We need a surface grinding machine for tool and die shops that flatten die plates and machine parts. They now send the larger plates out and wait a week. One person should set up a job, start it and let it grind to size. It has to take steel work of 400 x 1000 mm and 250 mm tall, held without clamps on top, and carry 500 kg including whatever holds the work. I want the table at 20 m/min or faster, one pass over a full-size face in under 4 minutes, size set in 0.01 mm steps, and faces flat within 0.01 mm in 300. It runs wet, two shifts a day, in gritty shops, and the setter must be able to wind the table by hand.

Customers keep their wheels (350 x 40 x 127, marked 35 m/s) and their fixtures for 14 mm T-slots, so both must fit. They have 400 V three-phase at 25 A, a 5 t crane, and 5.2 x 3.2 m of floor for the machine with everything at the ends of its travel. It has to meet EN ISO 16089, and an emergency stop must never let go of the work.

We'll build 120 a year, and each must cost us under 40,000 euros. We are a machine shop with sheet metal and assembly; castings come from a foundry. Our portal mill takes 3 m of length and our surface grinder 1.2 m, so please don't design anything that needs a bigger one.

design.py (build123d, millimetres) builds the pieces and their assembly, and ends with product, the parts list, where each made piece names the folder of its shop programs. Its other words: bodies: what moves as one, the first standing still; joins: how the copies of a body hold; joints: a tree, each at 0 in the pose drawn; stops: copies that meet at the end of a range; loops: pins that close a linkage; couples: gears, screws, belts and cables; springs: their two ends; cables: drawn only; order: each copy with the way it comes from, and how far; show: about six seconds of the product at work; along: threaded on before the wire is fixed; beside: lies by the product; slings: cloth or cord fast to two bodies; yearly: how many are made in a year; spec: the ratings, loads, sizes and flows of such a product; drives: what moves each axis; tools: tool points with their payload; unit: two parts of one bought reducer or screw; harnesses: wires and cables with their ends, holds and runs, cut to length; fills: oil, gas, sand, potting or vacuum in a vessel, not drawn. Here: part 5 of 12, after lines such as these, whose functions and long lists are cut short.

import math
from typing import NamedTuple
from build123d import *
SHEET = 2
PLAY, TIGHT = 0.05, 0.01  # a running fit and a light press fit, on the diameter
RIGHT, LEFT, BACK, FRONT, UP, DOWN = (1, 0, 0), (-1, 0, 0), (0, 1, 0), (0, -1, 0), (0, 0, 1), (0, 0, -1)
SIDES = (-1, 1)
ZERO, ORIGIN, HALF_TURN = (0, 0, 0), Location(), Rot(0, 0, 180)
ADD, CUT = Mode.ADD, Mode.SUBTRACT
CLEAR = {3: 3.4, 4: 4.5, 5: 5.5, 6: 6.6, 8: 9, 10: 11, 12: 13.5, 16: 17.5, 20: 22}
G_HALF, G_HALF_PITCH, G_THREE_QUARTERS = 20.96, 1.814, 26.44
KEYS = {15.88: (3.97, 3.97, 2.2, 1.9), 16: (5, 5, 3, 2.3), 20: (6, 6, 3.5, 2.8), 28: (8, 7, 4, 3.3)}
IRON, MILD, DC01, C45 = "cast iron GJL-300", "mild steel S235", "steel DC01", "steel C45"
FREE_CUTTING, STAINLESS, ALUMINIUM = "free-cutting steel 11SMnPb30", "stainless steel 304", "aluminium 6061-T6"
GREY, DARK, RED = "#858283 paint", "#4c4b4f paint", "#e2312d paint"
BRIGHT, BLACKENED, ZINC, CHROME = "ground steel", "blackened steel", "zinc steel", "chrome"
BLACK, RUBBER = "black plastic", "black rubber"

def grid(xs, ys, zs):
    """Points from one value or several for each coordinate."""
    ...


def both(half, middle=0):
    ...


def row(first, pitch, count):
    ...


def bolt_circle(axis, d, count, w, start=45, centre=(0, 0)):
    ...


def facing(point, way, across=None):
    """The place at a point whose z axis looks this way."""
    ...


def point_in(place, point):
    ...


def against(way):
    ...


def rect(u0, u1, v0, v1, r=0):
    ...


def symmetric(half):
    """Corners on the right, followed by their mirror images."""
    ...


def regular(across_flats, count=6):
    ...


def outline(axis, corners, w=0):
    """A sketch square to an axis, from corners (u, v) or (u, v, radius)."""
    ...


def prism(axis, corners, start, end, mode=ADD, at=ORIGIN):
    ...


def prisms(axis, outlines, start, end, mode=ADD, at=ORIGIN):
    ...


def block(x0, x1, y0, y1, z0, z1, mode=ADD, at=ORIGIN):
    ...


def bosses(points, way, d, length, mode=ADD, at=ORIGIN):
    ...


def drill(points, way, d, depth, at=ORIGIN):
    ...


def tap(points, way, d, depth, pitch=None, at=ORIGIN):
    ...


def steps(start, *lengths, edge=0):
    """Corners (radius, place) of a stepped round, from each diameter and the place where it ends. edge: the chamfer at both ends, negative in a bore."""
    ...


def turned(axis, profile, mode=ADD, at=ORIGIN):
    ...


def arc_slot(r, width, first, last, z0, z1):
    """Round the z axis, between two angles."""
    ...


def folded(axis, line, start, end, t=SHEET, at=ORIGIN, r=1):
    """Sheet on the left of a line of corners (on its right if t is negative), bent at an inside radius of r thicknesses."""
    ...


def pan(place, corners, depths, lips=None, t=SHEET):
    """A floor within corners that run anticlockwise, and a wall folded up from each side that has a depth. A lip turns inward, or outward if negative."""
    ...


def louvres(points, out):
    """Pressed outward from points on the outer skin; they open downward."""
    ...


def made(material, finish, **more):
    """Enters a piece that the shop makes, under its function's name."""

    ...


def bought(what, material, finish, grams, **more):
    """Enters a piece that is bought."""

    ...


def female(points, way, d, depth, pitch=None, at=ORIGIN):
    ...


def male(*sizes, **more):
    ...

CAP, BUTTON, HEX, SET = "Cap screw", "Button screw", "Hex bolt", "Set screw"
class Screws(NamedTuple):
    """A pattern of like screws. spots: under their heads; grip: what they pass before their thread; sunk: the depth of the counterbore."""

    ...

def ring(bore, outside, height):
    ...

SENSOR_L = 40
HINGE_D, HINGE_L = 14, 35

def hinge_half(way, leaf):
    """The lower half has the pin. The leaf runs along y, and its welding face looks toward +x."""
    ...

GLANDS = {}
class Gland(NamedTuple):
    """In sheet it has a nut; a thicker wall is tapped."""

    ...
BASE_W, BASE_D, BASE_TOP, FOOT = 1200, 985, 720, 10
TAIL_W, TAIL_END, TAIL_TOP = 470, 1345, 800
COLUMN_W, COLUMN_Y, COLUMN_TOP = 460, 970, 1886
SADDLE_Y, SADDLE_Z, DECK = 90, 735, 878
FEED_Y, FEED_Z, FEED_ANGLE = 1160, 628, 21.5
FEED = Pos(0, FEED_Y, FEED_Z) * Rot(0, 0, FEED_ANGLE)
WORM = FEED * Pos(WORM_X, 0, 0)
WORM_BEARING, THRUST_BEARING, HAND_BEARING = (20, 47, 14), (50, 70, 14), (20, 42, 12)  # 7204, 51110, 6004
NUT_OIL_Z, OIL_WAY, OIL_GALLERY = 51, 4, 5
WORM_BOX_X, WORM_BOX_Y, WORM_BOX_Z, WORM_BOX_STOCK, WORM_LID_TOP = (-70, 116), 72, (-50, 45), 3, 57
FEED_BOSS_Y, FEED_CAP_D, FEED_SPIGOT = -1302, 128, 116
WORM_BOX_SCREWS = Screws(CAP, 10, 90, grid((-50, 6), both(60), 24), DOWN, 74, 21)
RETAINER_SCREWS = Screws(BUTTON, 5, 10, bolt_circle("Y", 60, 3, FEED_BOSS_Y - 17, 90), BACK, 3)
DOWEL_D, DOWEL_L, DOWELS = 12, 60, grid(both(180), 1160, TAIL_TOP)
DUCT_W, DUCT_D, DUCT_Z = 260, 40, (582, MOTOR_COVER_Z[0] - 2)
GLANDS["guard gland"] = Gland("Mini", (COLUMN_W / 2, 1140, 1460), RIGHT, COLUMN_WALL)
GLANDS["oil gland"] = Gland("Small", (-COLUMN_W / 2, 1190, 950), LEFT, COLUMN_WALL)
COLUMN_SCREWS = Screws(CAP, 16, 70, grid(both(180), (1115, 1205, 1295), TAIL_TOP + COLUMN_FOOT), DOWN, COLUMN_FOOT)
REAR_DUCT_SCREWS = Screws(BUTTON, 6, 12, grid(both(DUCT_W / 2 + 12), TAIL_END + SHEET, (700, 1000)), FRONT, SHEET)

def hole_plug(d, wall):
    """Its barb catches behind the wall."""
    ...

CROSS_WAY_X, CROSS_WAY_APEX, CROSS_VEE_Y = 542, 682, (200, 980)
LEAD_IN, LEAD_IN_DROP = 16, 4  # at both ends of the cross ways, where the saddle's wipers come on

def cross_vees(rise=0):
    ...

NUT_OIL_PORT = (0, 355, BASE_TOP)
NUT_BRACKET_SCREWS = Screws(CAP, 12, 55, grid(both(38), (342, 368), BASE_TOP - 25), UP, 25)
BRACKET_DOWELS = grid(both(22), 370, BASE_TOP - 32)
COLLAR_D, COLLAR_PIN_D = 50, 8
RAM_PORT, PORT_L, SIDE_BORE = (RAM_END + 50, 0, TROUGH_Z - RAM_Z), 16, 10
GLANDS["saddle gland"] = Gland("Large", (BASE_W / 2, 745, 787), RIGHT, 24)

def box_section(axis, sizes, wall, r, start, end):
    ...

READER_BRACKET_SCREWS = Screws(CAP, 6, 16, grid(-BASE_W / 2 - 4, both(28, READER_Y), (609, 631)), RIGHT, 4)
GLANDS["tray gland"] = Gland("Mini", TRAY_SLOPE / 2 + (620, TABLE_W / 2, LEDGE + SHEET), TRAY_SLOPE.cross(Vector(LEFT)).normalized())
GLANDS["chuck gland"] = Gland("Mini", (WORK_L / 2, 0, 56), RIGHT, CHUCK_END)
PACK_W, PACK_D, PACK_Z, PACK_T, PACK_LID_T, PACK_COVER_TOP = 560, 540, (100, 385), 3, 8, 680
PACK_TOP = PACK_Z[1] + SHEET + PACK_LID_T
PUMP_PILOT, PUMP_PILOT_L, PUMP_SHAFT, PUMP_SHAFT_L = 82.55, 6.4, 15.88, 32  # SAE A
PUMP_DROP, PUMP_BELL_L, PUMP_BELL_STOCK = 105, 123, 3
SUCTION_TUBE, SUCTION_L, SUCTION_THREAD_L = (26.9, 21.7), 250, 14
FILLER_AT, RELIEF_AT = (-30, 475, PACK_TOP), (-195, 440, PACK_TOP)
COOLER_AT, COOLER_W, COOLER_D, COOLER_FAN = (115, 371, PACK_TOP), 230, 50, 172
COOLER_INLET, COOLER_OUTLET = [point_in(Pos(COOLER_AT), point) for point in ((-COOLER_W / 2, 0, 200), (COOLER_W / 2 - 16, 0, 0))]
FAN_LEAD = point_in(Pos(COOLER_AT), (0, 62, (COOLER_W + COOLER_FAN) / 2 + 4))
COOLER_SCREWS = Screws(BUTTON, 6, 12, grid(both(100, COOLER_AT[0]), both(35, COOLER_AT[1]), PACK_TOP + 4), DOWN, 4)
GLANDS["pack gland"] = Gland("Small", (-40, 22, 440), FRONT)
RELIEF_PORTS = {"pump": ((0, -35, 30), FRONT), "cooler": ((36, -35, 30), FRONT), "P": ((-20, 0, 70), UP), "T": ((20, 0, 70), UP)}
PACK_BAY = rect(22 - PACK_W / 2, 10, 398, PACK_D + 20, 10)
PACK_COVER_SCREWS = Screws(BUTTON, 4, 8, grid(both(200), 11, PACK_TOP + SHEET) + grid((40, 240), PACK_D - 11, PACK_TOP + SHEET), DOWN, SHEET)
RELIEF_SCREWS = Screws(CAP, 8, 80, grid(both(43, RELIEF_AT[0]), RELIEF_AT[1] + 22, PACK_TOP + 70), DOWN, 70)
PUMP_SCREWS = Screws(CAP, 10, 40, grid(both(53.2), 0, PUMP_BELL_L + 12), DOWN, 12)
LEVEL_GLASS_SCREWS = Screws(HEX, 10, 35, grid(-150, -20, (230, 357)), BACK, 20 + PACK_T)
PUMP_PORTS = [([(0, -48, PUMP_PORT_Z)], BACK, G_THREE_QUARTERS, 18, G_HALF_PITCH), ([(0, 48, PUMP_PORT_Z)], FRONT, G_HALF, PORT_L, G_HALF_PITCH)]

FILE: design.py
@bought("vane pump SAE A, 25 cm3, 35 l/min, 70 bar", "cast iron", "#35507a paint", 6500, threads=[female(*port)[0] for port in PUMP_PORTS])
def make_oil_pump():
    z = PUMP_BELL_L
    with BuildPart() as pump:
        prism("Z", symmetric([(20, -48, 30), (66, -12, 12), (66, 12, 12), (20, 48, 30)]), z, z + 12)
        prism("Z", rect(-42, 42, -48, 48, 16), z + 12, z + 108)
        bosses([(0, 0, z)], DOWN, PUMP_PILOT, PUMP_PILOT_L)
        drill([(0, 0, z + 40)], DOWN, PUMP_SHAFT + PLAY, 40 + PUMP_PILOT_L)
        drill(PUMP_PORTS[0][0], BACK, 14, 96)
        for port in PUMP_PORTS:
            tap(*port)
        PUMP_SCREWS.clear()
    return pump.part


@bought("vane pump SAE A, 25 cm3, 35 l/min, 70 bar", C45, BRIGHT, 120)
def make_oil_pump_shaft():
    (width, height, depth, _), tip = KEYS[PUMP_SHAFT], PUMP_BELL_L - PUMP_SHAFT_L
    with BuildPart() as shaft:
        turned("Z", steps(tip, (PUMP_SHAFT, PUMP_BELL_L + 40), edge=0.5))
        prism("Y", rect(*both(width / 2), tip + 2, tip + 22, width / 2), PUMP_SHAFT / 2 - depth, PUMP_SHAFT / 2 - depth + height)
    return shaft.part


@made(MILD, ZINC, threads=male(grid(0, 0, (-SUCTION_L, 0)), UP, G_THREE_QUARTERS, SUCTION_THREAD_L, G_HALF_PITCH))
def make_suction_pipe():
    with BuildPart() as pipe:
        turned("Z", steps(-SUCTION_L, (G_THREE_QUARTERS, SUCTION_THREAD_L + 3 - SUCTION_L), (SUCTION_TUBE[0], -3), (G_THREE_QUARTERS, SUCTION_THREAD_L)))
        Hole(SUCTION_TUBE[1] / 2)
    return pipe.part


@bought("suction strainer G3/4, 125 um, 50 l/min", STAINLESS, "stainless steel", 180, threads=female([ZERO], DOWN, G_THREE_QUARTERS, 16, G_HALF_PITCH))
def make_strainer():
    with BuildPart() as strainer:
        prism("Z", regular(36), -16, 0)
        turned("Z", steps(-100, (64, -16), edge=2))
        turned("Z", steps(-97, (60, -19), (G_THREE_QUARTERS, 0)), CUT)
        with Locations((0, 0, -58)), PolarLocations(31, 16):
            Box(6, 4, 66, mode=CUT)
    return strainer.part


@bought("relief valve block G1/2, 10 to 30 bar, set to 23, with gauge", "cast iron", "#35507a paint", 3600, threads=[female([at], against(out), G_HALF, PORT_L, G_HALF_PITCH)[0] for at, out in RELIEF_PORTS.values()])
def make_relief_valve():
    with BuildPart() as valve:
        prism("Z", rect(-54, 54, -35, 35, 3), 0, RELIEF_SCREWS.grip)
        turned("X", steps(54, (30, 85), (12, 100), (38, 118), edge=1), at=Pos(0, 0, 35))
        turned("Y", steps(35, (14, 42), (63, 66), edge=1), at=Pos(0, 0, 40))
        for at, out in RELIEF_PORTS.values():
            tap([at], against(out), G_HALF, PORT_L, G_HALF_PITCH)
        drill(grid(both(20), 0, 70), DOWN, 12, 46)
        block(-26, 4, -16, -3, 25, 36, CUT)
        block(14, 42, -16, -3, 25, 36, CUT)
        RELIEF_SCREWS.clear(Pos(RELIEF_AT).inverse())
    return valve.part


@bought("air-blast oil cooler 55 W/K, 60 l/min, with return pipe and fan 3 x 400 V 35 W, thermally protected", ALUMINIUM, "aluminium", 4200, threads=female([COOLER_INLET], RIGHT, G_HALF, PORT_L, G_HALF_PITCH))
def make_oil_cooler():
    """All return oil passes it: the pump's 1340 W warm the tank by 19 K."""
    at, w, d = Pos(COOLER_AT), COOLER_W / 2, COOLER_D / 2
    with BuildPart() as cooler:
        block(-w, w, -45, 45, 0, COOLER_SCREWS.grip, at=at)
        block(-w, w, -d, d, 0, COOLER_W, at=at)
        prisms("Y", [rect(*both(w - 32), z, z + 9) for z in row(20, 14, 14)], -d, d, CUT, at)  # air ways of the core
        turned("Y", steps(d, (COOLER_FAN + 10, d + 20), (COOLER_FAN, d + 55)), at=at * Pos(0, 0, w))
        for inner in row(34, 12, 4):  # grille of the fan
            turned("Y", rect(inner, inner + 8, d, d + 55), CUT, at * Pos(0, 0, w))
        bosses([FAN_LEAD], DOWN, 16, 8)
        bosses([COOLER_OUTLET], DOWN, 22, 220)
        drill([Vector(COOLER_OUTLET) + (0, 0, 215)], DOWN, 17, 435)
        tap([COOLER_INLET], RIGHT, G_HALF, PORT_L, G_HALF_PITCH)
        block(16 - w, w - 16, -8, 8, 198, 201, CUT, at)
        COOLER_SCREWS.clear()
    return cooler.part


@bought("filler breather G3/4", "PA6", BLACK, 45, threads=male([ZERO], DOWN, G_THREE_QUARTERS, 12, G_HALF_PITCH))
def make_oil_filler():
    with BuildPart() as filler:
        turned("Z", steps(-12, (G_THREE_QUARTERS, 0), (36, 14), (56, 42), edge=1.5))
        drill([(0, 0, -12)], UP, 16, 24)
        drill([(-20, 0, 8)], RIGHT, 4, 40)
    return filler.part


@bought("oil level gauge, 127 centres, with seals and hollow bolts M10", "PA6", "clear", 190, threads=male(LEVEL_GLASS_SCREWS.along(20), BACK, 10, 15))
def make_level_glass():
    bolts = LEVEL_GLASS_SCREWS
    with BuildPart() as glass:
        prism("Y", rect(*both(20, -150), 208, 379, 14), -20, 0)
        bosses(bolts.spots, BACK, bolts.d, bolts.length)
        for point in bolts.spots:
            prism("Y", regular(16), -6, 0, at=Pos(point))
    return glass.part


@made(DC01, GREY)
def make_pack_cover():
    """Filler, relief valve, gauge and hoses stand in an open bay at its rear."""
    w = PACK_W / 2
    with BuildPart() as cover:
        pan(facing((0, 0, PACK_COVER_TOP), DOWN), rect(-w, w, 22 - PACK_D, -22), [PACK_COVER_TOP - PACK_TOP] * 4, (-20, 0, -20, 0))
        prisms("X", [rect(*both(35, y), *both(6, z), 6) for y in row(105, 110, 4) for z in row(PACK_TOP + 45, 34, 7)], -w, w, CUT)
        prisms("Y", [rect(*both(35, x), *both(6, z), 6) for x in row(COOLER_AT[0] - 85, 85, 3) for z in row(PACK_TOP + 35, 22, 9)], PACK_D - 30, PACK_D, CUT)  # behind the fan
        prism("Z", PACK_BAY, PACK_TOP, PACK_COVER_TOP, CUT)
        block(-w, 0, PACK_D - 30, PACK_D, PACK_TOP, PACK_COVER_TOP, CUT)
        GLANDS["pack gland"].cut()
        PACK_COVER_SCREWS.clear()
    return cover.part


# ---------------------------------------------------------------- Base

BASE_WALL, BASE_ROOF, BASE_RIB, PILLAR_X, RECESS_Y = 20, 25, 16, 380, 140
BASE_RIBS_X, BASE_RIBS_Y, WAY_BEAM, TAIL_ROOF = both(223), (275, 560, 775), (490, 655), 50
SHELF_Z = FEED_Z + WORM_BOX_Z[0]
JACKS, JACK_FLOOR, JACK_ROOF, PAD_SEAT = [(x, y) for x in both(545) for y in (100, 880)] + [(0, 1290)], 50, 150, 16
PAD_D, PAD_H = 80, 19
LIFT_PIN_Z, LIFT_PIN_THREAD, PLUG_AT = 618, (24, 48), (547, 0, 361)
LIFT_PINS = [(grid(both(175), TAIL_END, LIFT_PIN_Z), FRONT), *[([(s * BASE_W / 2, 100, LIFT_PIN_Z)], (-s, 0, 0)) for s in SIDES]]  # points, and the way in
CROSS_OIL_PORTS, CROSS_SENSORS = grid(both(CROSS_WAY_X), 500, WAY_BEAM[1]), grid(470, (229, 358), SADDLE_Z - 2)  # each trips 6 before its stop
CROSS_OIL_DEPTH, NUT_OIL_ROOM = 16, 30
# A plugged gallery crosses each port, and a drilling comes down to it from the middle of each liner's track
CROSS_GALLERY, CROSS_GALLERY_Z, CROSS_TRACK = (6.8, 88), 672, 25.5
CROSS_OIL_PLUGS = [Screws(SET, 8, 16, [(s * BASE_W / 2, y, CROSS_GALLERY_Z)], (-s, 0, 0)) for s, (_, y, _) in zip(SIDES, CROSS_OIL_PORTS)]
CROSS_OIL_FEEDS = [(u, y, BASE_TOP) for x, y, _ in CROSS_OIL_PORTS for u in both(CROSS_TRACK, x)]
HAND_HOLE, HAND_HOLES = (90, 65), [Pos(x, 478, BASE_TOP) for x in (0, 345)]  # open from above with the saddle wound forward
ROOF_PLATE = rect(*both(HAND_HOLE[0] + 20), *both(HAND_HOLE[1] + 15), 6)
ROOF_PLATE_SCREWS = Screws(BUTTON, 5, 10, grid(both(HAND_HOLE[0] + 10), both(HAND_HOLE[1] - 10), SHEET), DOWN, SHEET)
CABLE_PORT, CABLE_PORT_D = (BASE_W / 2, 905, 356), 70
# A sump in the roof keeps the spray that passes the rear panels out of the cross ways, and a hose drains it to the tank
SUMP, SUMP_FLOOR, SUMP_UNDER = rect(-482, 482, 385, BASE_D - BASE_WALL, 12), (BASE_TOP - 5, BASE_TOP - 12), BASE_TOP - 35
SUMP_DRAIN, SUMP_PORT, SUMP_PORT_L = (-400, 935, SUMP_UNDER), (-BASE_W / 2, 935, 515), 32
BASE_GLANDS = {
    "lubricator gland": Gland("Small", (-BASE_W / 2, 229, 520), LEFT, BASE_WALL),
    "feed gland": Gland("Mini", (-BASE_W / 2, 110, 370), LEFT, BASE_WALL),
    "coolant gland": Gland("Large", (-520, BASE_D, 420), BACK, BASE_WALL),
    "separator gland": Gland("Large", (-470, BASE_D, 420), BACK, BASE_WALL),
}
GLANDS |= BASE_GLANDS
SIDE_PLATE, SIDE_PLATE_LOUVRES = (286, 523, 320, 550), grid(-BASE_W / 2 - SHEET, (355, 455), row(360, 30, 6))
SIDE_BOX_X, SIDE_BOX = -405, (1030, 1332, 272, 557)
SIDE_BOX_LOUVRES, SIDE_BOX_END_LOUVRES = grid(SIDE_BOX_X, (1120, 1215), row(350, 30, 6)), grid(-320, SIDE_BOX[1], row(350, 30, 7))
GLANDS["reader gland"] = Gland("Mini", (-DUCT_W / 2, TAIL_END + DUCT_D / 2, 760), LEFT)
REAR_COVER_END, REAR_COVER_Z = 1440, (265, 578)
REAR_COVER_LOUVRES = grid(both(52), REAR_COVER_END, row(300, 27, 10))
TRANSFORMER_AT, TRANSFORMER_PORT = (-TAIL_W / 2, 1181, 385), (-TAIL_W / 2, 1075, 515)
LUBRICATOR_Y, LUBRICATOR_Z, LUBE_OUTLET = (130, 280), (150, 285, 295, 395), (-762, 148, 295)
LUBE_FILLER = (LUBE_OUTLET[0], 235, LUBE_OUTLET[2])
DISTRIBUTOR_Y, DISTRIBUTOR_Z = row(598, 20, 8), (610, 630)
DISTRIBUTOR_PORTS = grid(BASE_WALL + 10 - BASE_W / 2, DISTRIBUTOR_Y, DISTRIBUTOR_Z[0])

JACK_L = 80  # it lifts by 23
JACK_SCREWS = Screws(HEX, 20, JACK_L, [(x, y, PAD_SEAT + JACK_L) for x, y in JACKS], DOWN, PAD_SEAT + JACK_L - JACK_FLOOR)
SIDE_PLATE_SCREWS = Screws(BUTTON, 6, 12, grid(-BASE_W / 2 - SHEET, (298, 511), (332, 538)), RIGHT, SHEET)
SIDE_BOX_LUG = 22
SIDE_BOX_SCREWS = [
    Screws(BUTTON, 5, 10, grid(-(TAIL_W + SIDE_BOX_LUG) / 2, y, z), way, SHEET)
    for y, z, way in (((1135, 1290), SIDE_BOX[3], DOWN), (SIDE_BOX[1], 288, FRONT), (1135, SIDE_BOX[2], UP))
]
REAR_COVER_SCREWS = Screws(BUTTON, 6, 12, grid(both(DUCT_W / 2 + 12), TAIL_END + SHEET, (285, 520)), FRONT, SHEET)
TRANSFORMER_SCREWS = Screws(BUTTON, 8, 12, grid(-TAIL_W / 2 - 3, both(85, TRANSFORMER_AT[1]), both(60, TRANSFORMER_AT[2])), RIGHT, 3)
LUBRICATOR_SCREWS = Screws(CAP, 6, 16, grid(-BASE_W / 2 - 3, (150, 260), 408), RIGHT, 3)
DISTRIBUTOR_SCREWS = Screws(CAP, 6, 35, grid(-BASE_W / 2, (DISTRIBUTOR_Y[0] - 16, DISTRIBUTOR_Y[-1] + 16), sum(DISTRIBUTOR_Z) / 2), RIGHT, BASE_WALL)
CABINET_SCREWS = Screws(CAP, 12, 30, grid(BASE_W / 2 + SHEET, 905, (195, 532)) + grid(BASE_W / 2 + SHEET, 70, 195), LEFT, SHEET)
ARM_BRACKET_T = 12
ARM_BRACKET_SCREWS = Screws(CAP, 12, 30, grid(BASE_W / 2 + SHEET + ARM_BRACKET_T, (50, 86), (420, 520)), LEFT, SHEET + ARM_BRACKET_T)
READER_CLIPS = [facing(p, LEFT, BACK) for p in ((-BASE_W / 2, 972, 594), (-TAIL_W / 2, 1310, 658))]
SADDLE_CLIP_SCREWS, SADDLE_CLIP_D = Screws(BUTTON, 4, 8, grid(0, both(9), 1), DOWN, 1), 5.2
PLATE_X, PLATE_T = 615, 2.5
PLATE_SCREWS = Screws(CAP, 6, 35, grid(PLATE_X + PLATE_T, 120, (190, 480)) + grid(PLATE_X + PLATE_T, 850, (230, 555)), LEFT, PLATE_X + PLATE_T - BASE_W / 2)
BASE_TAPPED = [
    *[COLUMN_SCREWS, WORM_BOX_SCREWS.moved(FEED), READER_BRACKET_SCREWS, REAR_DUCT_SCREWS, SIDE_PLATE_SCREWS],
    *[REAR_COVER_SCREWS, TRANSFORMER_SCREWS, LUBRICATOR_SCREWS, CABINET_SCREWS, ARM_BRACKET_SCREWS, PLATE_SCREWS],
    *[SADDLE_CLIP_SCREWS.moved(place) for place in READER_CLIPS],
    ROOF_PLATE_SCREWS.moved(*HAND_HOLES),
]


def base_plan(wall=0):
    w, tail, pillar, recess, back = BASE_W / 2 - wall, TAIL_W / 2 - wall, PILLAR_X + wall, RECESS_Y + wall, BASE_D - wall
    return symmetric([(pillar, recess, 8), (pillar, wall, 6), (w, wall, 6), (w, back, 6), (tail, back, 10), (tail, TAIL_END - wall, 6)])


def roof_sump():
    """It falls to the rear, and the hand holes stand in it on islands."""
    front, back = SUMP[0][1], SUMP[2][1]
    with BuildPart() as sump:
        prism("Z", SUMP, SUMP_FLOOR[1], BASE_TOP)
        prism("X", [*zip((front, back), SUMP_FLOOR), (back, BASE_TOP), (front, BASE_TOP)], *both(BASE_W / 2), Mode.INTERSECT)
        for at in HAND_HOLES:
            prism("Z", ROOF_PLATE, -BASE_ROOF, 0, CUT, at)
    return sump.part


def base_casting():
    w, tail, under, (beam_x, beam_z) = BASE_W / 2 - BASE_WALL, TAIL_W / 2 - BASE_WALL, BASE_TOP - BASE_ROOF, WAY_BEAM
    front, back = RECESS_Y + BASE_WALL, BASE_D - BASE_WALL
    with BuildPart() as base:
        prism("Z", base_plan(), FOOT, BASE_TOP)
        prism("Z", rect(*both(TAIL_W / 2), COLUMN_Y, TAIL_END, 6), BASE_TOP, TAIL_TOP)
        prism("Z", base_plan(BASE_WALL), FOOT, under, CUT)
        prism("Z", rect(-tail, tail, COLUMN_Y + BASE_WALL, TAIL_END - BASE_WALL, 6), under, TAIL_TOP - TAIL_ROOF, CUT)
        prism("Z", rect(-150, 150, 1036, 1322, 20), under, TAIL_TOP, CUT)
        ribs = [rect(*both(BASE_RIB / 2, x), front, back) for x in BASE_RIBS_X] + [rect(-w, w, *both(BASE_RIB / 2, y)) for y in BASE_RIBS_Y]
        prisms("Z", [*ribs, rect(-tail - 10, tail + 10, back, BASE_D)], FOOT, under)
        prisms("Y", [rect(*both(half, x), 230, 560, 60) for x, half in ((-405, 125), (0, 160), (405, 125))], front + 1, back - 1, CUT)
        prism("Y", rect(-160, 160, 230, 520, 60), back - 1, BASE_D, CUT)
        prisms("X", [rect(y0, y1, 230, 560, 50) for y0, y1 in ((315, 520), (600, 735), (815, 935))], -300, 300, CUT)
        prisms("Y", [rect(s * beam_x, s * w, beam_z, under) for s in SIDES], BASE_WALL, back)
        prisms("Y", cross_vees(), 0, BASE_D, CUT)
        block(-beam_x, beam_x, BASE_RIBS_Y[1], back, SUMP_UNDER, under)
        add(roof_sump(), mode=CUT)
        bosses([SUMP_PORT], RIGHT, 44, SUMP_PORT_L)
        block(-tail, tail, BASE_D, 1262, SHELF_Z - 38, SHELF_Z - 8)
        prism("Z", rect(-76, 20, -80, 80, 10), SHELF_Z - 8, SHELF_Z, at=Pos(0, 0, -FEED_Z) * FEED)
        prism("Z", rect(20, 135, -95, 135, 10), -100, 0, CUT, FEED)
        drill([ZERO], DOWN, 60, 100, FEED)
        for x, y in JACKS:
            at = facing((x, y, 0), UP, (x, 0, 0) if x else BACK)
            prism("Z", rect(-58, 40, -58, 58, 4), FOOT, JACK_ROOF + 18, at=at)
            prism("X", rect(-40, 40, JACK_FLOOR, JACK_ROOF, 8), -40, 60, CUT, at)
            drill([ZERO], UP, PAD_D + 8, PAD_H + 1, at)
        for points, way in LIFT_PINS:
            bosses(points, way, 60, 70)
        for screws in SIDE_BOX_SCREWS:
            for mouth in screws.mouths():
                prism("Z", rect(-SIDE_BOX_LUG / 2, SIDE_BOX_LUG, *both(SIDE_BOX_LUG / 2), 6), 0, 18, at=facing(mouth, screws.way))
        for at in HAND_HOLES:
            prism("Z", rect(*both(HAND_HOLE[0]), *both(HAND_HOLE[1]), 20), -BASE_ROOF, 0, CUT, at)
        turned("Y", steps(FEED_BOSS_Y - 14, (FEED_SPIGOT, FEED_BOSS_Y), (FEED_CAP_D, FEED_BOSS_Y + 58)), at=WORM)
        prisms("Y", cross_vees(), -60, 60, CUT)
        prisms("Y", cross_vees(-LEAD_IN_DROP), -60, 0, CUT)
        for way, mouth in zip(cross_vees(), cross_vees(-LEAD_IN_DROP)):
            for y, end in ((LEAD_IN, 0), (BASE_D - LEAD_IN, BASE_D)):
                loft([outline("Y", way, y), outline("Y", mouth, end)], ruled=True, mode=CUT)
        turned("Y", steps(FEED_BOSS_Y - 14, (36, FEED_BOSS_Y + 58), (50, -150)), CUT, WORM)
        prism("X", rect(311, 498, 345, 525, 20), -w, -BASE_W / 2, CUT)
        prism("Y", rect(-110, 110, 285, 558, 20), TAIL_END - BASE_WALL, TAIL_END, CUT)
        drill([CABLE_PORT], LEFT, CABLE_PORT_D + 16, BASE_WALL)
        drill([TRANSFORMER_PORT], RIGHT, 40, BASE_WALL)
    return base.part


@made(IRON, GREY, threads=[thread for pins in LIFT_PINS for thread in female(*pins, *LIFT_PIN_THREAD)])
def make_base():
    with BuildPart() as base:
        add(base_casting())
        drill([(0, FEED_BOSS_Y - 14, 0)], BACK, HAND_BEARING[1] - TIGHT, HAND_BEARING[2], WORM)
        drill(DOWELS, DOWN, DOWEL_D - 2 * TIGHT, DOWEL_L / 2 + 4)
        drill([PLUG_AT], BACK, 22, BASE_WALL)
        drill([SUMP_DRAIN], UP, G_HALF, BASE_TOP - SUMP_UNDER)
        drill([SUMP_PORT], RIGHT, G_HALF, SUMP_PORT_L)
        drill([NUT_OIL_PORT], DOWN, NUT_OIL_ROOM, BASE_ROOF)
        drill(BRACKET_DOWELS, UP, COLLAR_PIN_D - 2 * TIGHT, COLLAR_D)
        tap(CROSS_OIL_PORTS, UP, 8, 10, 1)
        drill(CROSS_OIL_PORTS, UP, 6, CROSS_OIL_DEPTH)
        drill(CROSS_OIL_FEEDS, DOWN, OIL_WAY, BASE_TOP - CROSS_GALLERY_Z)
        for plug in CROSS_OIL_PLUGS:
            drill(plug.spots, plug.way, *CROSS_GALLERY)
            plug.tap()
        drill(CROSS_SENSORS, DOWN, 12, SENSOR_L)
        for port in BASE_GLANDS.values():
            port.cut()
        drill(JACK_SCREWS.mouths(), DOWN, JACK_SCREWS.d, JACK_FLOOR)
        for pins in LIFT_PINS:
            tap(*pins, *LIFT_PIN_THREAD)
        NUT_BRACKET_SCREWS.clear()
        DISTRIBUTOR_SCREWS.clear()
        RETAINER_SCREWS.tap(WORM)
        for screws in (*BASE_TAPPED, *SIDE_BOX_SCREWS, *mount_screws("Base-1")):
            screws.tap()
    return base.part


@made(MILD, DARK)
def make_levelling_pad():
    with BuildPart() as pad:
        turned("Z", [(0, 0), (PAD_D / 2, 0), (PAD_D / 2, PAD_H - 5), (PAD_D / 2 - 10, PAD_H), (0, PAD_H)])
        drill([(0, 0, PAD_SEAT)], UP, JACK_SCREWS.d + 0.5, FOOT)
    return pad.part


@made(C45, BLACKENED, threads=male([(0, 0, -6)], DOWN, 24, 36))
def make_lifting_pin():
    with BuildPart() as pin:
        turned("Z", steps(-42, (24, -6), (19.6, 0), (38, 32), (42, 37), (34, 58), (42, 75), edge=1.5))
    return pin.part


@bought("two-hole saddle clip for a 5.5 cable", MILD, ZINC, 3)
def make_saddle_clip():
    r, t = SADDLE_CLIP_D / 2, SADDLE_CLIP_SCREWS.grip
    with BuildPart() as clip:
        prism("Z", rect(-5, 5, -14, 14, 4), 0, t)
        prism("X", symmetric([(r + t, 0), (r + t, 2 * r + t, 3)]), -5, 5)
        prism("X", symmetric([(r, 0), (r, 2 * r, 2)]), -5, 5, CUT)
        SADDLE_CLIP_SCREWS.clear()
    return clip.part


@bought("snap-in hole plug 22", "LDPE", "white plastic", 3, flexible=True)
def make_hole_plug():
    return hole_plug(22, BASE_WALL)


@made(DC01, GREY)
def make_side_plate():
    with BuildPart() as plate:
        prism("X", rect(*SIDE_PLATE, 3), -BASE_W / 2 - SHEET, -BASE_W / 2)
        louvres(SIDE_PLATE_LOUVRES, LEFT)
        SIDE_PLATE_SCREWS.clear()
    return plate.part


@made(DC01, GREY)
def make_roof_plate():
    with BuildPart() as plate:
        prism("Z", ROOF_PLATE, 0, SHEET)
        ROOF_PLATE_SCREWS.clear()
    return plate.part


@made(DC01, GREY)
def make_side_box():
    with BuildPart() as box:
        pan(facing((SIDE_BOX_X, 0, 0), RIGHT), rect(*SIDE_BOX), [-SIDE_BOX_X - TAIL_W / 2] * 4)
        louvres(SIDE_BOX_LOUVRES, LEFT)
        louvres(SIDE_BOX_END_LOUVRES, BACK)
        for screws in SIDE_BOX_SCREWS:
            screws.clear()
    return box.part


@made(DC01, GREY)
def make_rear_cover():
    with BuildPart() as cover:
        pan(facing((0, REAR_COVER_END, 0), FRONT), rect(*both(DUCT_W / 2), *REAR_COVER_Z), [REAR_COVER_END - TAIL_END] * 4, (0, -22, 0, -22))
        louvres(REAR_COVER_LOUVRES, BACK)
        REAR_COVER_SCREWS.clear()
    return cover.part


@made(DC01, GREY)
def make_rear_duct():
    w, y = DUCT_W / 2, TAIL_END + SHEET
    with BuildPart() as duct:
        folded("Z", symmetric([(w + 22, y), (w, y), (w, TAIL_END + DUCT_D)]), *DUCT_Z)
        REAR_DUCT_SCREWS.clear()
        GLANDS["reader gland"].cut()
    return duct.part


@bought("control transformer 1500 VA, 400 V to 230 and 130 V, with fuses", "electrical steel", DARK, 19000)
def make_transformer():
    at = facing(TRANSFORMER_AT, LEFT, FRONT)
    with BuildPart() as transformer:
        block(-98, 98, -75, 75, 0, TRANSFORMER_SCREWS.grip, at=at)
        block(-72, 72, -48, 48, 0, 150, at=at)
        prism("X", rect(-78, 78, 28, 122, 20), -48, 48, at=at)
        block(-60, 60, 48, 88, 122, 146, at=at)
        TRANSFORMER_SCREWS.clear()
    return transformer.part


LUBRICATOR = "lubrication pump 3 L tank, 230 V 25 W, with timer and level switch"


@bought(LUBRICATOR, ALUMINIUM, "#e4e1d6 paint", 2300, threads=female([LUBE_OUTLET], DOWN, 8, 10, 1))
def make_lubricator():
    x, face, (front, back), (floor, rim, lid, top) = -BASE_W / 2, -745, LUBRICATOR_Y, LUBRICATOR_Z
    with BuildPart() as pump:
        prism("X", rect(front, back, rim, top + 25, 4), x - LUBRICATOR_SCREWS.grip, x)
        prism("Z", rect(-780, x - 1, front, back, 4), rim, lid)
        prism("Z", rect(face, x - 10, front + 4, back - 4, 4), lid, top)
        prism("X", rect(back - 82, back - 14, lid + 10, top - 8, 4), face, face + 1, CUT)
        prisms("X", [rect(back - 44, back - 22, z, z + 14) for z in (top - 50, top - 30)], face, face + 2, CUT)  # run and pause times
        bosses(grid(face + 1, (back - 57, back - 72), (top - 43, top - 23)), LEFT, 10, 2)
        turned("X", steps(face - 20, (40, face), edge=1.5), at=Pos(0, front + 42, lid + 50))  # pressure gauge
        drill([(face - 20, front + 42, lid + 50)], RIGHT, 34, 2)
        bosses([(-690, front + 4, top - 35)], FRONT, 34, 14)
        drill([LUBE_FILLER], DOWN, 22, lid - rim)
        turned("Z", steps(floor + 10, (24, floor + 40), (16, rim)), at=Pos(*LUBE_OUTLET[:2], 0))  # strainer and riser
        turned("Z", steps(floor + 12, (46, floor + 50), (12, rim)), at=Pos(LUBE_OUTLET[0] + 28, LUBE_OUTLET[1] + 16, 0))  # gear pump
        turned("Z", steps(floor + 20, (8, floor + 30), (28, floor + 55), (8, rim)), at=Pos(-690, back - 40, 0))  # float switch
        drill([LUBE_OUTLET], DOWN, 8, lid - floor)
        LUBRICATOR_SCREWS.clear()
    return pump.part

@bought(LUBRICATOR, "LDPE", "#e8b060 plastic", 5)
def make_lubricator_cap():
    with BuildPart() as cap:
        turned("Z", steps(-8, (22, 0), (26, 4), (32, 15), edge=1), at=Pos(LUBE_FILLER))
        drill(bolt_circle("Z", 33, 20, LUBE_FILLER[2], centre=LUBE_FILLER), UP, 2.5, 15)
    return cap.part


@bought(LUBRICATOR, "PC", "clear", 400)
def make_lubricator_tank():
    (front, back), (floor, rim, _, _) = LUBRICATOR_Y, LUBRICATOR_Z
    with BuildPart() as tank:
        prism("Z", rect(-778, -620, front + 2, back - 2, 12), floor, rim)
        prism("Z", rect(-775, -623, front + 5, back - 5, 9), floor + 3, rim, CUT)
    return tank.part


@bought("oil distributor, 8 ports M8x1", ALUMINIUM, "aluminium", 170, threads=female(DISTRIBUTOR_PORTS, UP, 8, 9, 1) + DISTRIBUTOR_SCREWS.threads())
def make_distributor():
    x, (first, *_, last) = BASE_WALL - BASE_W / 2, DISTRIBUTOR_Y
    with BuildPart() as bar:
        block(x, x + 20, first - 24, last + 24, *DISTRIBUTOR_Z)
        tap(DISTRIBUTOR_PORTS, UP, 8, 9, 1)
        drill([(x + 10, first, DISTRIBUTOR_Z[0] + 12)], BACK, 5, last - first)
        DISTRIBUTOR_SCREWS.tap()
    return bar.part


# ---------------------------------------------------------------- Cabinet

CABINET_X, CABINET_Y, CABINET_Z, CABINET_LIP, DOOR_X = (BASE_W / 2, 845), (22, 975), (122, 590), 20, (847, 867)
CABINET_HINGES = grid(839, CABINET_Y[1] + HINGE_D / 2, (210, 500))
DOOR_LOCK, ISOLATOR = facing((DOOR_X[1], 114, 350), RIGHT), facing((777, CABINET_Y[0], 445), FRONT)
PLATE = facing((PLATE_X + PLATE_T, 0, 0), RIGHT)
PLATE_Y, PLATE_Z, RAIL_Y, LONG_RAIL_Y, RAILS_Z = (110, 860), (146, 566), (173, 773), (173, 813), (455, 275)
RAIL_W, RAIL_H = 35, 7.5  # EN 60715
SERVO_DRIVE = PLATE * Pos(815, 440, 0)
ARM_POST_AT, ARM_L, ARM_ANGLE, ARM_Z = (780, 110, CABINET_Z[1]), 645, 17.5, (670, 720)
CABINET_GLANDS = {
    "mains gland": Gland("Large", (690, 150, CABINET_Z[0]), DOWN),
    "loop gland": Gland("Large", (785, CABINET_Y[1], 160), BACK),
    "pump gland": Gland("Small", (730, CABINET_Y[1], 160), BACK),
}
GLANDS |= CABINET_GLANDS
CABINET_EARTH, DOOR_EARTH = facing((760, CABINET_Y[1] - SHEET, 540), FRONT), facing((DOOR_X[1] - SHEET, 890, 520), LEFT)
CASE_EARTH = facing((690, CABINET_Y[1] - SHEET, 215), FRONT)
STUD_FOOT, LUG_THICKNESS, DOOR_LIP = 1, 1, 12
WIRE_DUCT, LONG_DUCT, SHORT_DUCT, DUCTS_Z, RISER_Y = (40, 80), 600, 220, (545, 365), 150
DUCT_MIDDLE = RISER_Y + (WIRE_DUCT[0] + LONG_DUCT) / 2
DUCTS = [
    *[("Long duct", LONG_DUCT, PLATE * Pos(DUCT_MIDDLE, z, 0)) for z in DUCTS_Z],
    ("Rising duct", SHORT_DUCT, PLATE * Pos(RISER_Y, sum(DUCTS_Z) / 2, 0) * Rot(0, 0, 90)),
]

RAIL_SCREWS = Screws(BUTTON, 5, 10, grid((RAIL_Y[0] + 10, sum(RAIL_Y) / 2, RAIL_Y[1] - 10), RAILS_Z, 1), DOWN, 1).moved(PLATE)
SERVO_DRIVE_SCREWS = Screws(BUTTON, 5, 10, grid(both(29), both(78), 4), DOWN, 4).moved(SERVO_DRIVE)
DUCT_SCREWS = {length: Screws(BUTTON, 5, 10, grid(both(length / 2 - 50), 0, SHEET), DOWN, SHEET) for length in (LONG_DUCT, SHORT_DUCT)}
PLATE_EARTH = Screws(BUTTON, 6, 12, [(140, 275, LUG_THICKNESS)], DOWN, LUG_THICKNESS + PLATE_T).moved(PLATE)
ON_PLATE = [RAIL_SCREWS, SERVO_DRIVE_SCREWS, *[DUCT_SCREWS[length].moved(place) for _, length, place in DUCTS]]
ISOLATOR_SCREWS = Screws(BUTTON, 4, 8, grid(both(24), both(24), SHEET), DOWN, 2 * SHEET, 6)
ARM_POST_SCREWS = Screws(CAP, 8, 25, bolt_circle("Z", 80, 4, CABINET_Z[1] - SHEET - ARM_BRACKET_T, centre=ARM_POST_AT), UP, SHEET + ARM_BRACKET_T)


@made(DC01, GREY)
def make_cabinet():
    back, front = CABINET_X
    with BuildPart() as cabinet:
        pan(facing((back, 0, 0), RIGHT), rect(CABINET_Y[0] + SHEET, CABINET_Y[1] - SHEET, *CABINET_Z), [front - back, 0] * 2, [CABINET_LIP] * 4)
        drill([CABLE_PORT], RIGHT, CABLE_PORT_D, SHEET)
        drill([ARM_POST_AT], DOWN, CABLE_BORE, SHEET)
        GLANDS["mains gland"].cut()
        for screws in (CABINET_SCREWS, ARM_BRACKET_SCREWS, PLATE_SCREWS, ARM_POST_SCREWS):
            screws.clear()
    return cabinet.part


def cabinet_end(side):
    (back, front), (low, high), y, s = CABINET_X, CABINET_Z, CABINET_Y[side], SIDES[side]
    prism("Y", rect(back, front - 2 * SHEET, low, high, 2 * SHEET), y, y - s * SHEET)
    folded("Z", [(front - 3 * SHEET, y), (front, y), (front, y - s * CABINET_LIP)], low + CABINET_LIP + 0.3, high - CABINET_LIP - 0.3, -s * SHEET)


@made(DC01, GREY)
def make_cabinet_front():
    with BuildPart() as end:
        cabinet_end(0)
        drill([ZERO], DOWN, 12, SHEET, ISOLATOR)
        ISOLATOR_SCREWS.clear(ISOLATOR)
    return end.part


@made(DC01, GREY)
def make_cabinet_rear():
    with BuildPart() as end:
        cabinet_end(1)
        GLANDS["loop gland"].cut()
        GLANDS["pump gland"].cut()
    return end.part


@made(DC01, GREY)
def make_cabinet_door():
    back, front = DOOR_X
    with BuildPart() as door:
        pan(facing((front, 0, 0), LEFT), rect(*CABINET_Y, *against(CABINET_Z)), [front - back] * 4, [DOOR_LIP, 0] * 2)
        drill([ZERO], DOWN, PANEL_HOLE, SHEET, DOOR_LOCK)
    return door.part


@made(DC01, GREY)
def make_door_lip():
    with BuildPart() as lip:
        prism("X", rect(*both((DOOR_LIP - SHEET) / 2), CABINET_Z[0] + DOOR_LIP, CABINET_Z[1] - DOOR_LIP), DOOR_X[0], DOOR_X[0] + SHEET)
    return lip.part


@bought("self-adhesive sealing strip 12 x 3", "EPDM foam", RUBBER, 20)
def make_door_seal():
    (front, back), (low, high), x = CABINET_Y, CABINET_Z, CABINET_X[1]
    with BuildPart() as seal:
        for inset, mode in ((5, ADD), (17, CUT)):
            prism("X", rect(front + inset, back - inset, low + inset, high - inset), x, x + 3, mode)
    return seal.part


@bought("weld-on lift-off hinge 14 x 70", MILD, GREY, 55)
def make_cabinet_hinge_pin():
    return hinge_half(DOWN, -16)


@bought("weld-on lift-off hinge 14 x 70", MILD, GREY, 42)
def make_cabinet_hinge_socket():
    return hinge_half(UP, 24)


PANEL_HOLE, BARREL_D, BARREL_PITCH, BARREL_L = 22.3, 22, 1.5, 14  # IEC 60947
BARREL_THREAD = male([ZERO], DOWN, BARREL_D, BARREL_L, BARREL_PITCH)


@bought("quarter-turn cabinet lock with flush handle and friction spring", "zinc", CHROME, 70, threads=BARREL_THREAD)
def make_door_lock():
    with BuildPart() as lock:
        prism("Z", rect(-14, 14, -40, 40, 8), 0, 3)
        bosses([ZERO], DOWN, BARREL_D, BARREL_L)
        Hole(5 + PLAY)
    return lock.part


@bought("quarter-turn cabinet lock with flush handle and friction spring", "zinc", CHROME, 40, threads=female([(0, 0, -24)], UP, 6, 12))
def make_lock_handle():
    with BuildPart() as handle:
        prism("Z", rect(-8, 8, -34, 34, 6), 3.1, 7)
        turned("Z", steps(-24, (16, -BARREL_L - 0.1), (10, 3.1)))
        tap([(0, 0, -24)], UP, 6, 12)
    return handle.part


@bought("tongue 85 for a quarter-turn lock", MILD, ZINC, 45)
def make_lock_tongue():
    with BuildPart() as tongue:
        prism("Z", rect(-85, 10, -10, 10, 6), -27, -24)
        prisms("X", [[(s * 10, -26.5), (s * 10, -24), (s * 3, -24)] for s in SIDES], -85, -60, CUT)  # ramps draw the door onto its seal
        drill([ZERO], DOWN, CLEAR[6], 30)
    return tongue.part


@bought("panel nut M22x1.5", "PA6", BLACK, 3, threads=female([ZERO], UP, BARREL_D, 5, BARREL_PITCH))
def make_panel_nut():
    return ring(BARREL_D, 28, 5)


@bought("load-break switch 3-pole 32 A 400 V, front mounting", "PA6-GF30", "light grey plastic", 180, threads=ISOLATOR_SCREWS.threads())
def make_isolator():
    with BuildPart() as switch:
        prism("Z", rect(-30, 30, -30, 30, 3), -14, -SHEET)
        block(-24, 24, -36, 36, -66, -14)
        drill([ZERO], DOWN, 8.2, 22)
        ISOLATOR_SCREWS.tap()
    return switch.part


@bought("padlockable switch handle, red on yellow, with detents", "PA6", "#f2c313 plastic", 30)
def make_isolator_plate():
    with BuildPart() as plate:
        prism("Z", rect(-34, 34, -34, 34, 4), 0, 8)
        turned("Z", steps(0, (11, 3), (8.2, 8)), CUT)
        arc_slot(16, 4.1, -90, 0, 4, 8)
        ISOLATOR_SCREWS.clear()
    return plate.part


@bought("padlockable switch handle, red on yellow, with detents", "PA6", "#e2312d plastic", 25)
def make_isolator_knob():
    with BuildPart() as knob:
        turned("Z", steps(-20, (8, 0.5), (10.5, 2.9), (8, 8.1), (54, 20)))
        prism("Z", rect(-29, 29, -6, 6, 4), 20, 36)
        bosses([(16, 0, 4.5)], UP, 4, 4)
    return knob.part


@made("galvanised steel DX51D", ZINC)
def make_mounting_plate():
    with BuildPart() as plate:
        prism("X", rect(*PLATE_Y, *PLATE_Z, 4), PLATE_X, PLATE_X + PLATE_T)
        PLATE_SCREWS.clear()
        PLATE_EARTH.clear()
        prism("X", rect(0, 174, PLATE_Z[1] - 10, CABINET_Z[1], 4), PLATE_X, PLATE_X + PLATE_T, CUT)  # under the arm's bracket
        for screws in ON_PLATE:
            screws.clinch(t=PLATE_T)
    return plate.part


@bought("spacer sleeve 6.4 x 14 x 13", MILD, ZINC, 12)
def make_plate_spacer():
    return ring(6.4, 14, PLATE_X - CABINET_X[0] - SHEET)


def top_hat(ends):
    with BuildPart() as rail:
        prism("X", symmetric([(13.5, 0), (13.5, RAIL_H - 1), (RAIL_W / 2, RAIL_H - 1), (RAIL_W / 2, RAIL_H), (12.5, RAIL_H), (12.5, 1)]), *ends)
        RAIL_SCREWS.clear((PLATE * Pos(0, RAILS_Z[0], 0)).inverse())
    return rail.part


@bought("top-hat rail 35 x 7.5, 600 long", MILD, ZINC, 200)
def make_rail():
    return top_hat(RAIL_Y)


@bought("top-hat rail 35 x 7.5, 640 long", MILD, ZINC, 215)
def make_long_rail():
    return top_hat(LONG_RAIL_Y)


# Width, height, depth at the shoulders and at the front, poles
DEVICES = {
    "End stop": (8, 44, 26, 34, 0),
    "Main breaker": (54, 85, 51, 75, 3),
    "Motor protector": (45, 90, 58, 85, 4),
    "Control breaker": (36, 85, 51, 75, 2),
    "Branch breaker": (18, 85, 51, 75, 2),
    "Power supply": (40, 100, 105, 118, 7),
    "Controller": (160, 100, 60, 78, 22),
    "Safety relay": (45, 90, 90, 112, 8),
    "Contactor": (45, 58, 58, 80, 5),
    "Reversing contactor": (90, 58, 58, 80, 10),
    "Output relays": (36, 80, 60, 78, 6),
    "Chuck rectifier": (70, 90, 80, 100, 10),
    "Terminal block": (62, 48, 39, 49, 10),
    "Small terminals": (52, 48, 39, 49, 10),
}


def rail_device(name, lever=False):
    width, height, shoulder, depth, poles = DEVICES[name]
    with BuildPart() as device:
        prism("X", symmetric([(height / 2, 2), (height / 2, shoulder), (0.27 * height, shoulder), (0.27 * height, depth)]), *both(width / 2))
        prism("X", symmetric([(16, 0), (16, RAIL_H - 1), (RAIL_W / 2, RAIL_H - 1), (RAIL_W / 2, RAIL_H)]), *both(width / 2), CUT)
        if poles:
            drill(grid(row(width / poles / 2 - width / 2, width / poles, poles), both(0.39 * height), shoulder), DOWN, 4, 5)
        if lever:
            block(*both(width / 2 - 5), 0, 7, depth, depth + 8)
    return device.part


@bought("rail end clamp, spring clip", "PA6", "grey plastic", 8)
def make_end_stop():
    return rail_device("End stop")


@bought("circuit breaker 3-pole D20 400 V", "PA6-GF30", "light grey plastic", 330)
def make_main_breaker():
    return rail_device("Main breaker", lever=True)


@bought("motor protection breaker 3-pole 400 V, set to its motor's current, with auxiliary contact", "PA6-GF30", "grey plastic", 260)
def make_motor_protector():
    return rail_device("Motor protector", lever=True)


@bought("circuit breaker 2-pole D10 400 V", "PA6-GF30", "light grey plastic", 220)
def make_control_breaker():
    return rail_device("Control breaker", lever=True)


@bought("circuit breaker 1-pole and neutral C8 230 V", "PA6-GF30", "light grey plastic", 120)
def make_branch_breaker():
    return rail_device("Branch breaker", lever=True)


@bought("rail power supply 230 V to 24 V 180 W, three outputs, each current-limited at 3 A", ALUMINIUM, "aluminium", 430)
def make_power_supply():
    return rail_device("Power supply")


@bought("PLC, 36 in, 24 out, counter input, pulse output, analogue in and out, 24 V", "PC", "dark grey plastic", 720)
def make_controller():
    return rail_device("Controller")


@bought("safety relay 24 V, two inputs of 2 channels, three safe outputs, monitored reset", "PA6-GF30", "#f2c313 plastic", 180)
def make_safety_relay():
    return rail_device("Safety relay")


@bought("contactor 3-pole 12 A, 1 break contact, coil 24 V DC 3 W with suppressor", "PA6-GF30", "light grey plastic", 300)
def make_contactor():
    return rail_device("Contactor")


@bought("reversing contactor pair 3-pole 6 A, mechanically interlocked, 2 break contacts each, coils 24 V DC 3 W with suppressors", "PA6-GF30", "light grey plastic", 480)
def make_reversing_contactor():
    return rail_device("Reversing contactor")


@bought("module of 3 solid-state relays 24 V DC 5 A, 30 A inrush, with freewheel diodes", "PA6", "#2f7d4f plastic", 110)
def make_output_relays():
    return rail_device("Output relays")


@bought("chuck rectifier and demagnetiser 110 V DC 5 A, variable, latched until told to demagnetise, with current relay", ALUMINIUM, DARK, 900)
def make_chuck_rectifier():
    return rail_device("Chuck rectifier")


@bought("block of 10 rail terminals 4 mm2 32 A, with plug-in bridges", "PA6", "grey plastic", 90)
def make_terminal_block():
    return rail_device("Terminal block")


@bought("block of 10 rail terminals 2.5 mm2 24 A, with plug-in bridges", "PA6", "grey plastic", 75)
def make_small_terminals():
    return rail_device("Small terminals")


@bought("servo drive 0.75 kW, 230 V, 5.5 A, with two-channel safe torque off, 70 x 168 x 180", "PC", "dark grey plastic", 1600)
def make_servo_drive():
    with BuildPart() as drive:
        block(-35, 35, -84, 84, 0, SERVO_DRIVE_SCREWS.grip)
        block(-35, 35, -70, 70, 0, 180)
        prisms("Y", [rect(x, x + 4, 8, 54) for x in row(-30, 8, 8)], -70, 70, CUT)
        SERVO_DRIVE_SCREWS.clear(SERVO_DRIVE.inverse())
    return drive.part


@bought("open grommet for a 70 hole in 2 sheet", "rubber NBR", RUBBER, 14)
def make_port_grommet():
    r = CABLE_PORT_D / 2
    with BuildPart() as grommet:
        turned("Z", [(r - 4, -3, 2), (r + 4, -3), (r + 4, 0), (r, 0), (r, SHEET), (r + 4, SHEET), (r + 4, SHEET + 3), (r - 4, SHEET + 3, 2)])
    return grommet.part


# ---------------------------------------------------------------- Console and its arm

ARM = Pos(*ARM_POST_AT[:2], 0) * Rot(0, 0, ARM_ANGLE) * Pos(0, -ARM_L, 0)
ARM_W, ARM_Y, POST_D, CABLE_BORE = 100, (60, ARM_L + 58), 104, 50
ELBOW_PLAN, ELBOW_TOP, ELBOW_WINDOW = symmetric([(24, -57), (57, -24), (57, ARM_Y[0])]), ARM_Z[1] + 30, rect(-22, 22, ARM_Z[0] + 8, ARM_Z[1] - 8, 9)
NECK_D, NECK_Y, NECK_FOOT, NECK_GROOVE_D, NECK_GROOVE, NECK_PIN_R = 70, 165, ARM_Z[1] - 2, 66, (730, 740), 44
CONSOLE_W, CONSOLE_LOW, CONSOLE_BACK, CONSOLE_TURN, CONSOLE_RANGE = 464, 812, 375, -12, (-30, 45)
NECK = Pos(ARM.position) * Rot(0, 0, CONSOLE_TURN)
CONSOLE = NECK * Pos(0, -NECK_Y, 0)
NECK_SLOT_W, NECK_SLOT_H, NECK_PLATE_TOP = 11, 7, CONSOLE_LOW + SHEET + 6
NECK_SLOT = [90 + ARM_ANGLE - CONSOLE_TURN - end - s * math.degrees((NECK_SLOT_W - 5.2) / 2 / NECK_PIN_R) for s, end in zip(SIDES, CONSOLE_RANGE[::-1])]
DESK = Pos(0, 0, 872) * Rot(30, 0, 0)
FACE = DESK * Pos(0, 298, 0) * Rot(49.5, 0, 0)
CONSOLE_BROW = point_in(FACE, (0, 205, 0))[1:]
CONSOLE_FRONT = [point_in(DESK, ZERO)[1:], point_in(FACE, ZERO)[1:], CONSOLE_BROW, (CONSOLE_BACK, CONSOLE_BROW[1])]
CONSOLE_UNDER = [(CONSOLE_BACK, 960), (230, CONSOLE_LOW), (0, CONSOLE_LOW)]
TOUCH_PANEL, TOUCH_CUT_OUT, TOUCH_STUDS = Pos(0, 184, SHEET), (96, 69), grid(both(102), both(55), 0)
READOUT, READOUT_CUT_OUT, READOUT_STUDS = FACE * Pos(-82, 105, 0), (112, 58), grid(both(122), both(50), 0)
CLIP, PENDANT = FACE * Pos(152, 186, 0), facing((CONSOLE_W / 2, 300, 1035), RIGHT)
PENDANT_GLAND_AT = (-185, 190, CONSOLE_LOW)
GLANDS["pendant gland"] = Gland("Mini", PENDANT_GLAND_AT, DOWN)
BAR_X, BAR_Y, BAR_Z, BAR_D = 170, -45, 838, 30
READOUT_WINDOW, READOUT_WINDOWS = rect(-50, 50, -10, 10), grid(-66, (18, 50), 2) + grid(66, 50, 2)
CONTROLS = {
    "White cap": grid((-180, -138, -78, -15, 48), 50, SHEET) + grid((-180, -138), 170, SHEET),
    "Green cap": grid(111, 50, SHEET),
    "Selector knob": grid(-159, 228, SHEET) + grid(-180, 112, SHEET) + grid((138, 180), 170, SHEET),
    "Stop mushroom": grid(180, 50, SHEET),
    "Potentiometer": grid(-138, 112, SHEET),
    "Buzzer": grid(159, 228, SHEET),
    "Blanking plug": grid((138, 180), 112, SHEET),
}

NECK_LOCK = Screws(SET, 8, 16, [(0, -NECK_GROOVE_D / 2 - 16, sum(NECK_GROOVE) / 2)], BACK, -3)
NECK_SCREWS = Screws(CAP, 6, 25, bolt_circle("Z", 80, 4, NECK_PLATE_TOP), DOWN, NECK_PLATE_TOP - CONSOLE_LOW)
DESK_SCREWS = Screws(BUTTON, 4, 8, grid(both(209), (19, 146, 273), SHEET) + grid(0, (19, 273), SHEET), DOWN, SHEET)
DESK_EARTH = Screws(BUTTON, 5, 16, [(143, 34, SHEET)], DOWN, SHEET)
BACK_SCREWS = Screws(BUTTON, 4, 8, grid((-200, 0, 200), CONSOLE_BACK + SHEET, (973, 1210)), FRONT, SHEET)
BAR_SCREWS = Screws(BUTTON, 8, 12, grid(both(BAR_X), SHEET, BAR_Z), FRONT, SHEET)
CLIP_SCREWS = Screws(BUTTON, 4, 8, grid(both(47), 0, 1), DOWN, 1)
HOLDER_SCREWS = Screws(BUTTON, 4, 8, grid(0, (80, 98), SHEET), DOWN, SHEET)


@bought("split cable grommet for a 50 hole, grips 15 to 18", "rubber EPDM", RUBBER, 25)
def make_split_grommet():
    with BuildPart() as grommet:
        turned("Z", steps(-6, (CABLE_BORE + 0.3, 0), (CABLE_BORE + 8, 4), edge=1))
        Hole(7.5)
    return grommet.part


@made(MILD, ZINC)
def make_arm_bracket():
    x, z = CABINET_X[0] + SHEET, CABINET_Z[1] - SHEET
    with BuildPart() as bracket:
        folded("Y", [(x, 400), (x, z), (836, z)], 32, 170, -ARM_BRACKET_T, r=1.75)
        prism("X", rect(104, 200, 380, 524, 10), x, x + ARM_BRACKET_T, CUT)  # round the mounting plate's spacer and nuts
        drill([ARM_POST_AT], DOWN, CABLE_BORE, ARM_POST_SCREWS.grip)
        ARM_POST_SCREWS.clear()
        ARM_BRACKET_SCREWS.clear()
    return bracket.part


@made(MILD, GREY)
def make_arm_post():
    with BuildPart() as post:
        turned("Z", rect(CABLE_BORE / 2, POST_D / 2, CABINET_Z[1], ARM_Z[0]))
        ARM_POST_SCREWS.tap(Pos(*ARM_POST_AT[:2], 0).inverse())
    return post.part


@made(MILD, GREY)
def make_console_arm():
    with BuildPart() as arm:
        box_section("Y", (*both(ARM_W / 2), *ARM_Z), 4, 6, *ARM_Y)
        drill([(0, ARM_L, ARM_Z[0])], UP, CABLE_BORE, 4)
    return arm.part


@made(MILD, GREY)
def make_arm_cap():
    with BuildPart() as cap:
        prism("Y", rect(*both(ARM_W / 2), *ARM_Z, 6), ARM_Y[1], ARM_Y[1] + 3)
    return cap.part


@made(MILD, GREY)
def make_elbow():
    low, high = ARM_Z
    with BuildPart() as elbow:
        prism("Z", ELBOW_PLAN, low, high)
        bosses([(0, 0, high)], UP, POST_D, ELBOW_TOP - high)
        turned("Z", steps(low + 8, (56, NECK_FOOT - 2), (NECK_D, ELBOW_TOP)), CUT)
        prism("Y", ELBOW_WINDOW, 10, ARM_Y[0], CUT)
        drill([(0, NECK_PIN_R, ELBOW_TOP)], DOWN, 5 - 2 * TIGHT, 14)
        NECK_LOCK.tap()
    return elbow.part


@made(MILD, GREY)
def make_neck():
    with BuildPart() as neck:
        turned("Z", steps(NECK_FOOT, (NECK_D - PLAY, NECK_GROOVE[0]), (NECK_GROOVE_D, NECK_GROOVE[1]), (NECK_D - PLAY, ELBOW_TOP), (POST_D, CONSOLE_LOW), edge=1))
        drill([(0, 0, NECK_FOOT)], UP, CABLE_BORE, CONSOLE_LOW - NECK_FOOT)
        arc_slot(NECK_PIN_R, NECK_SLOT_W, *NECK_SLOT, ELBOW_TOP, ELBOW_TOP + NECK_SLOT_H)
        NECK_SCREWS.tap()
    return neck.part
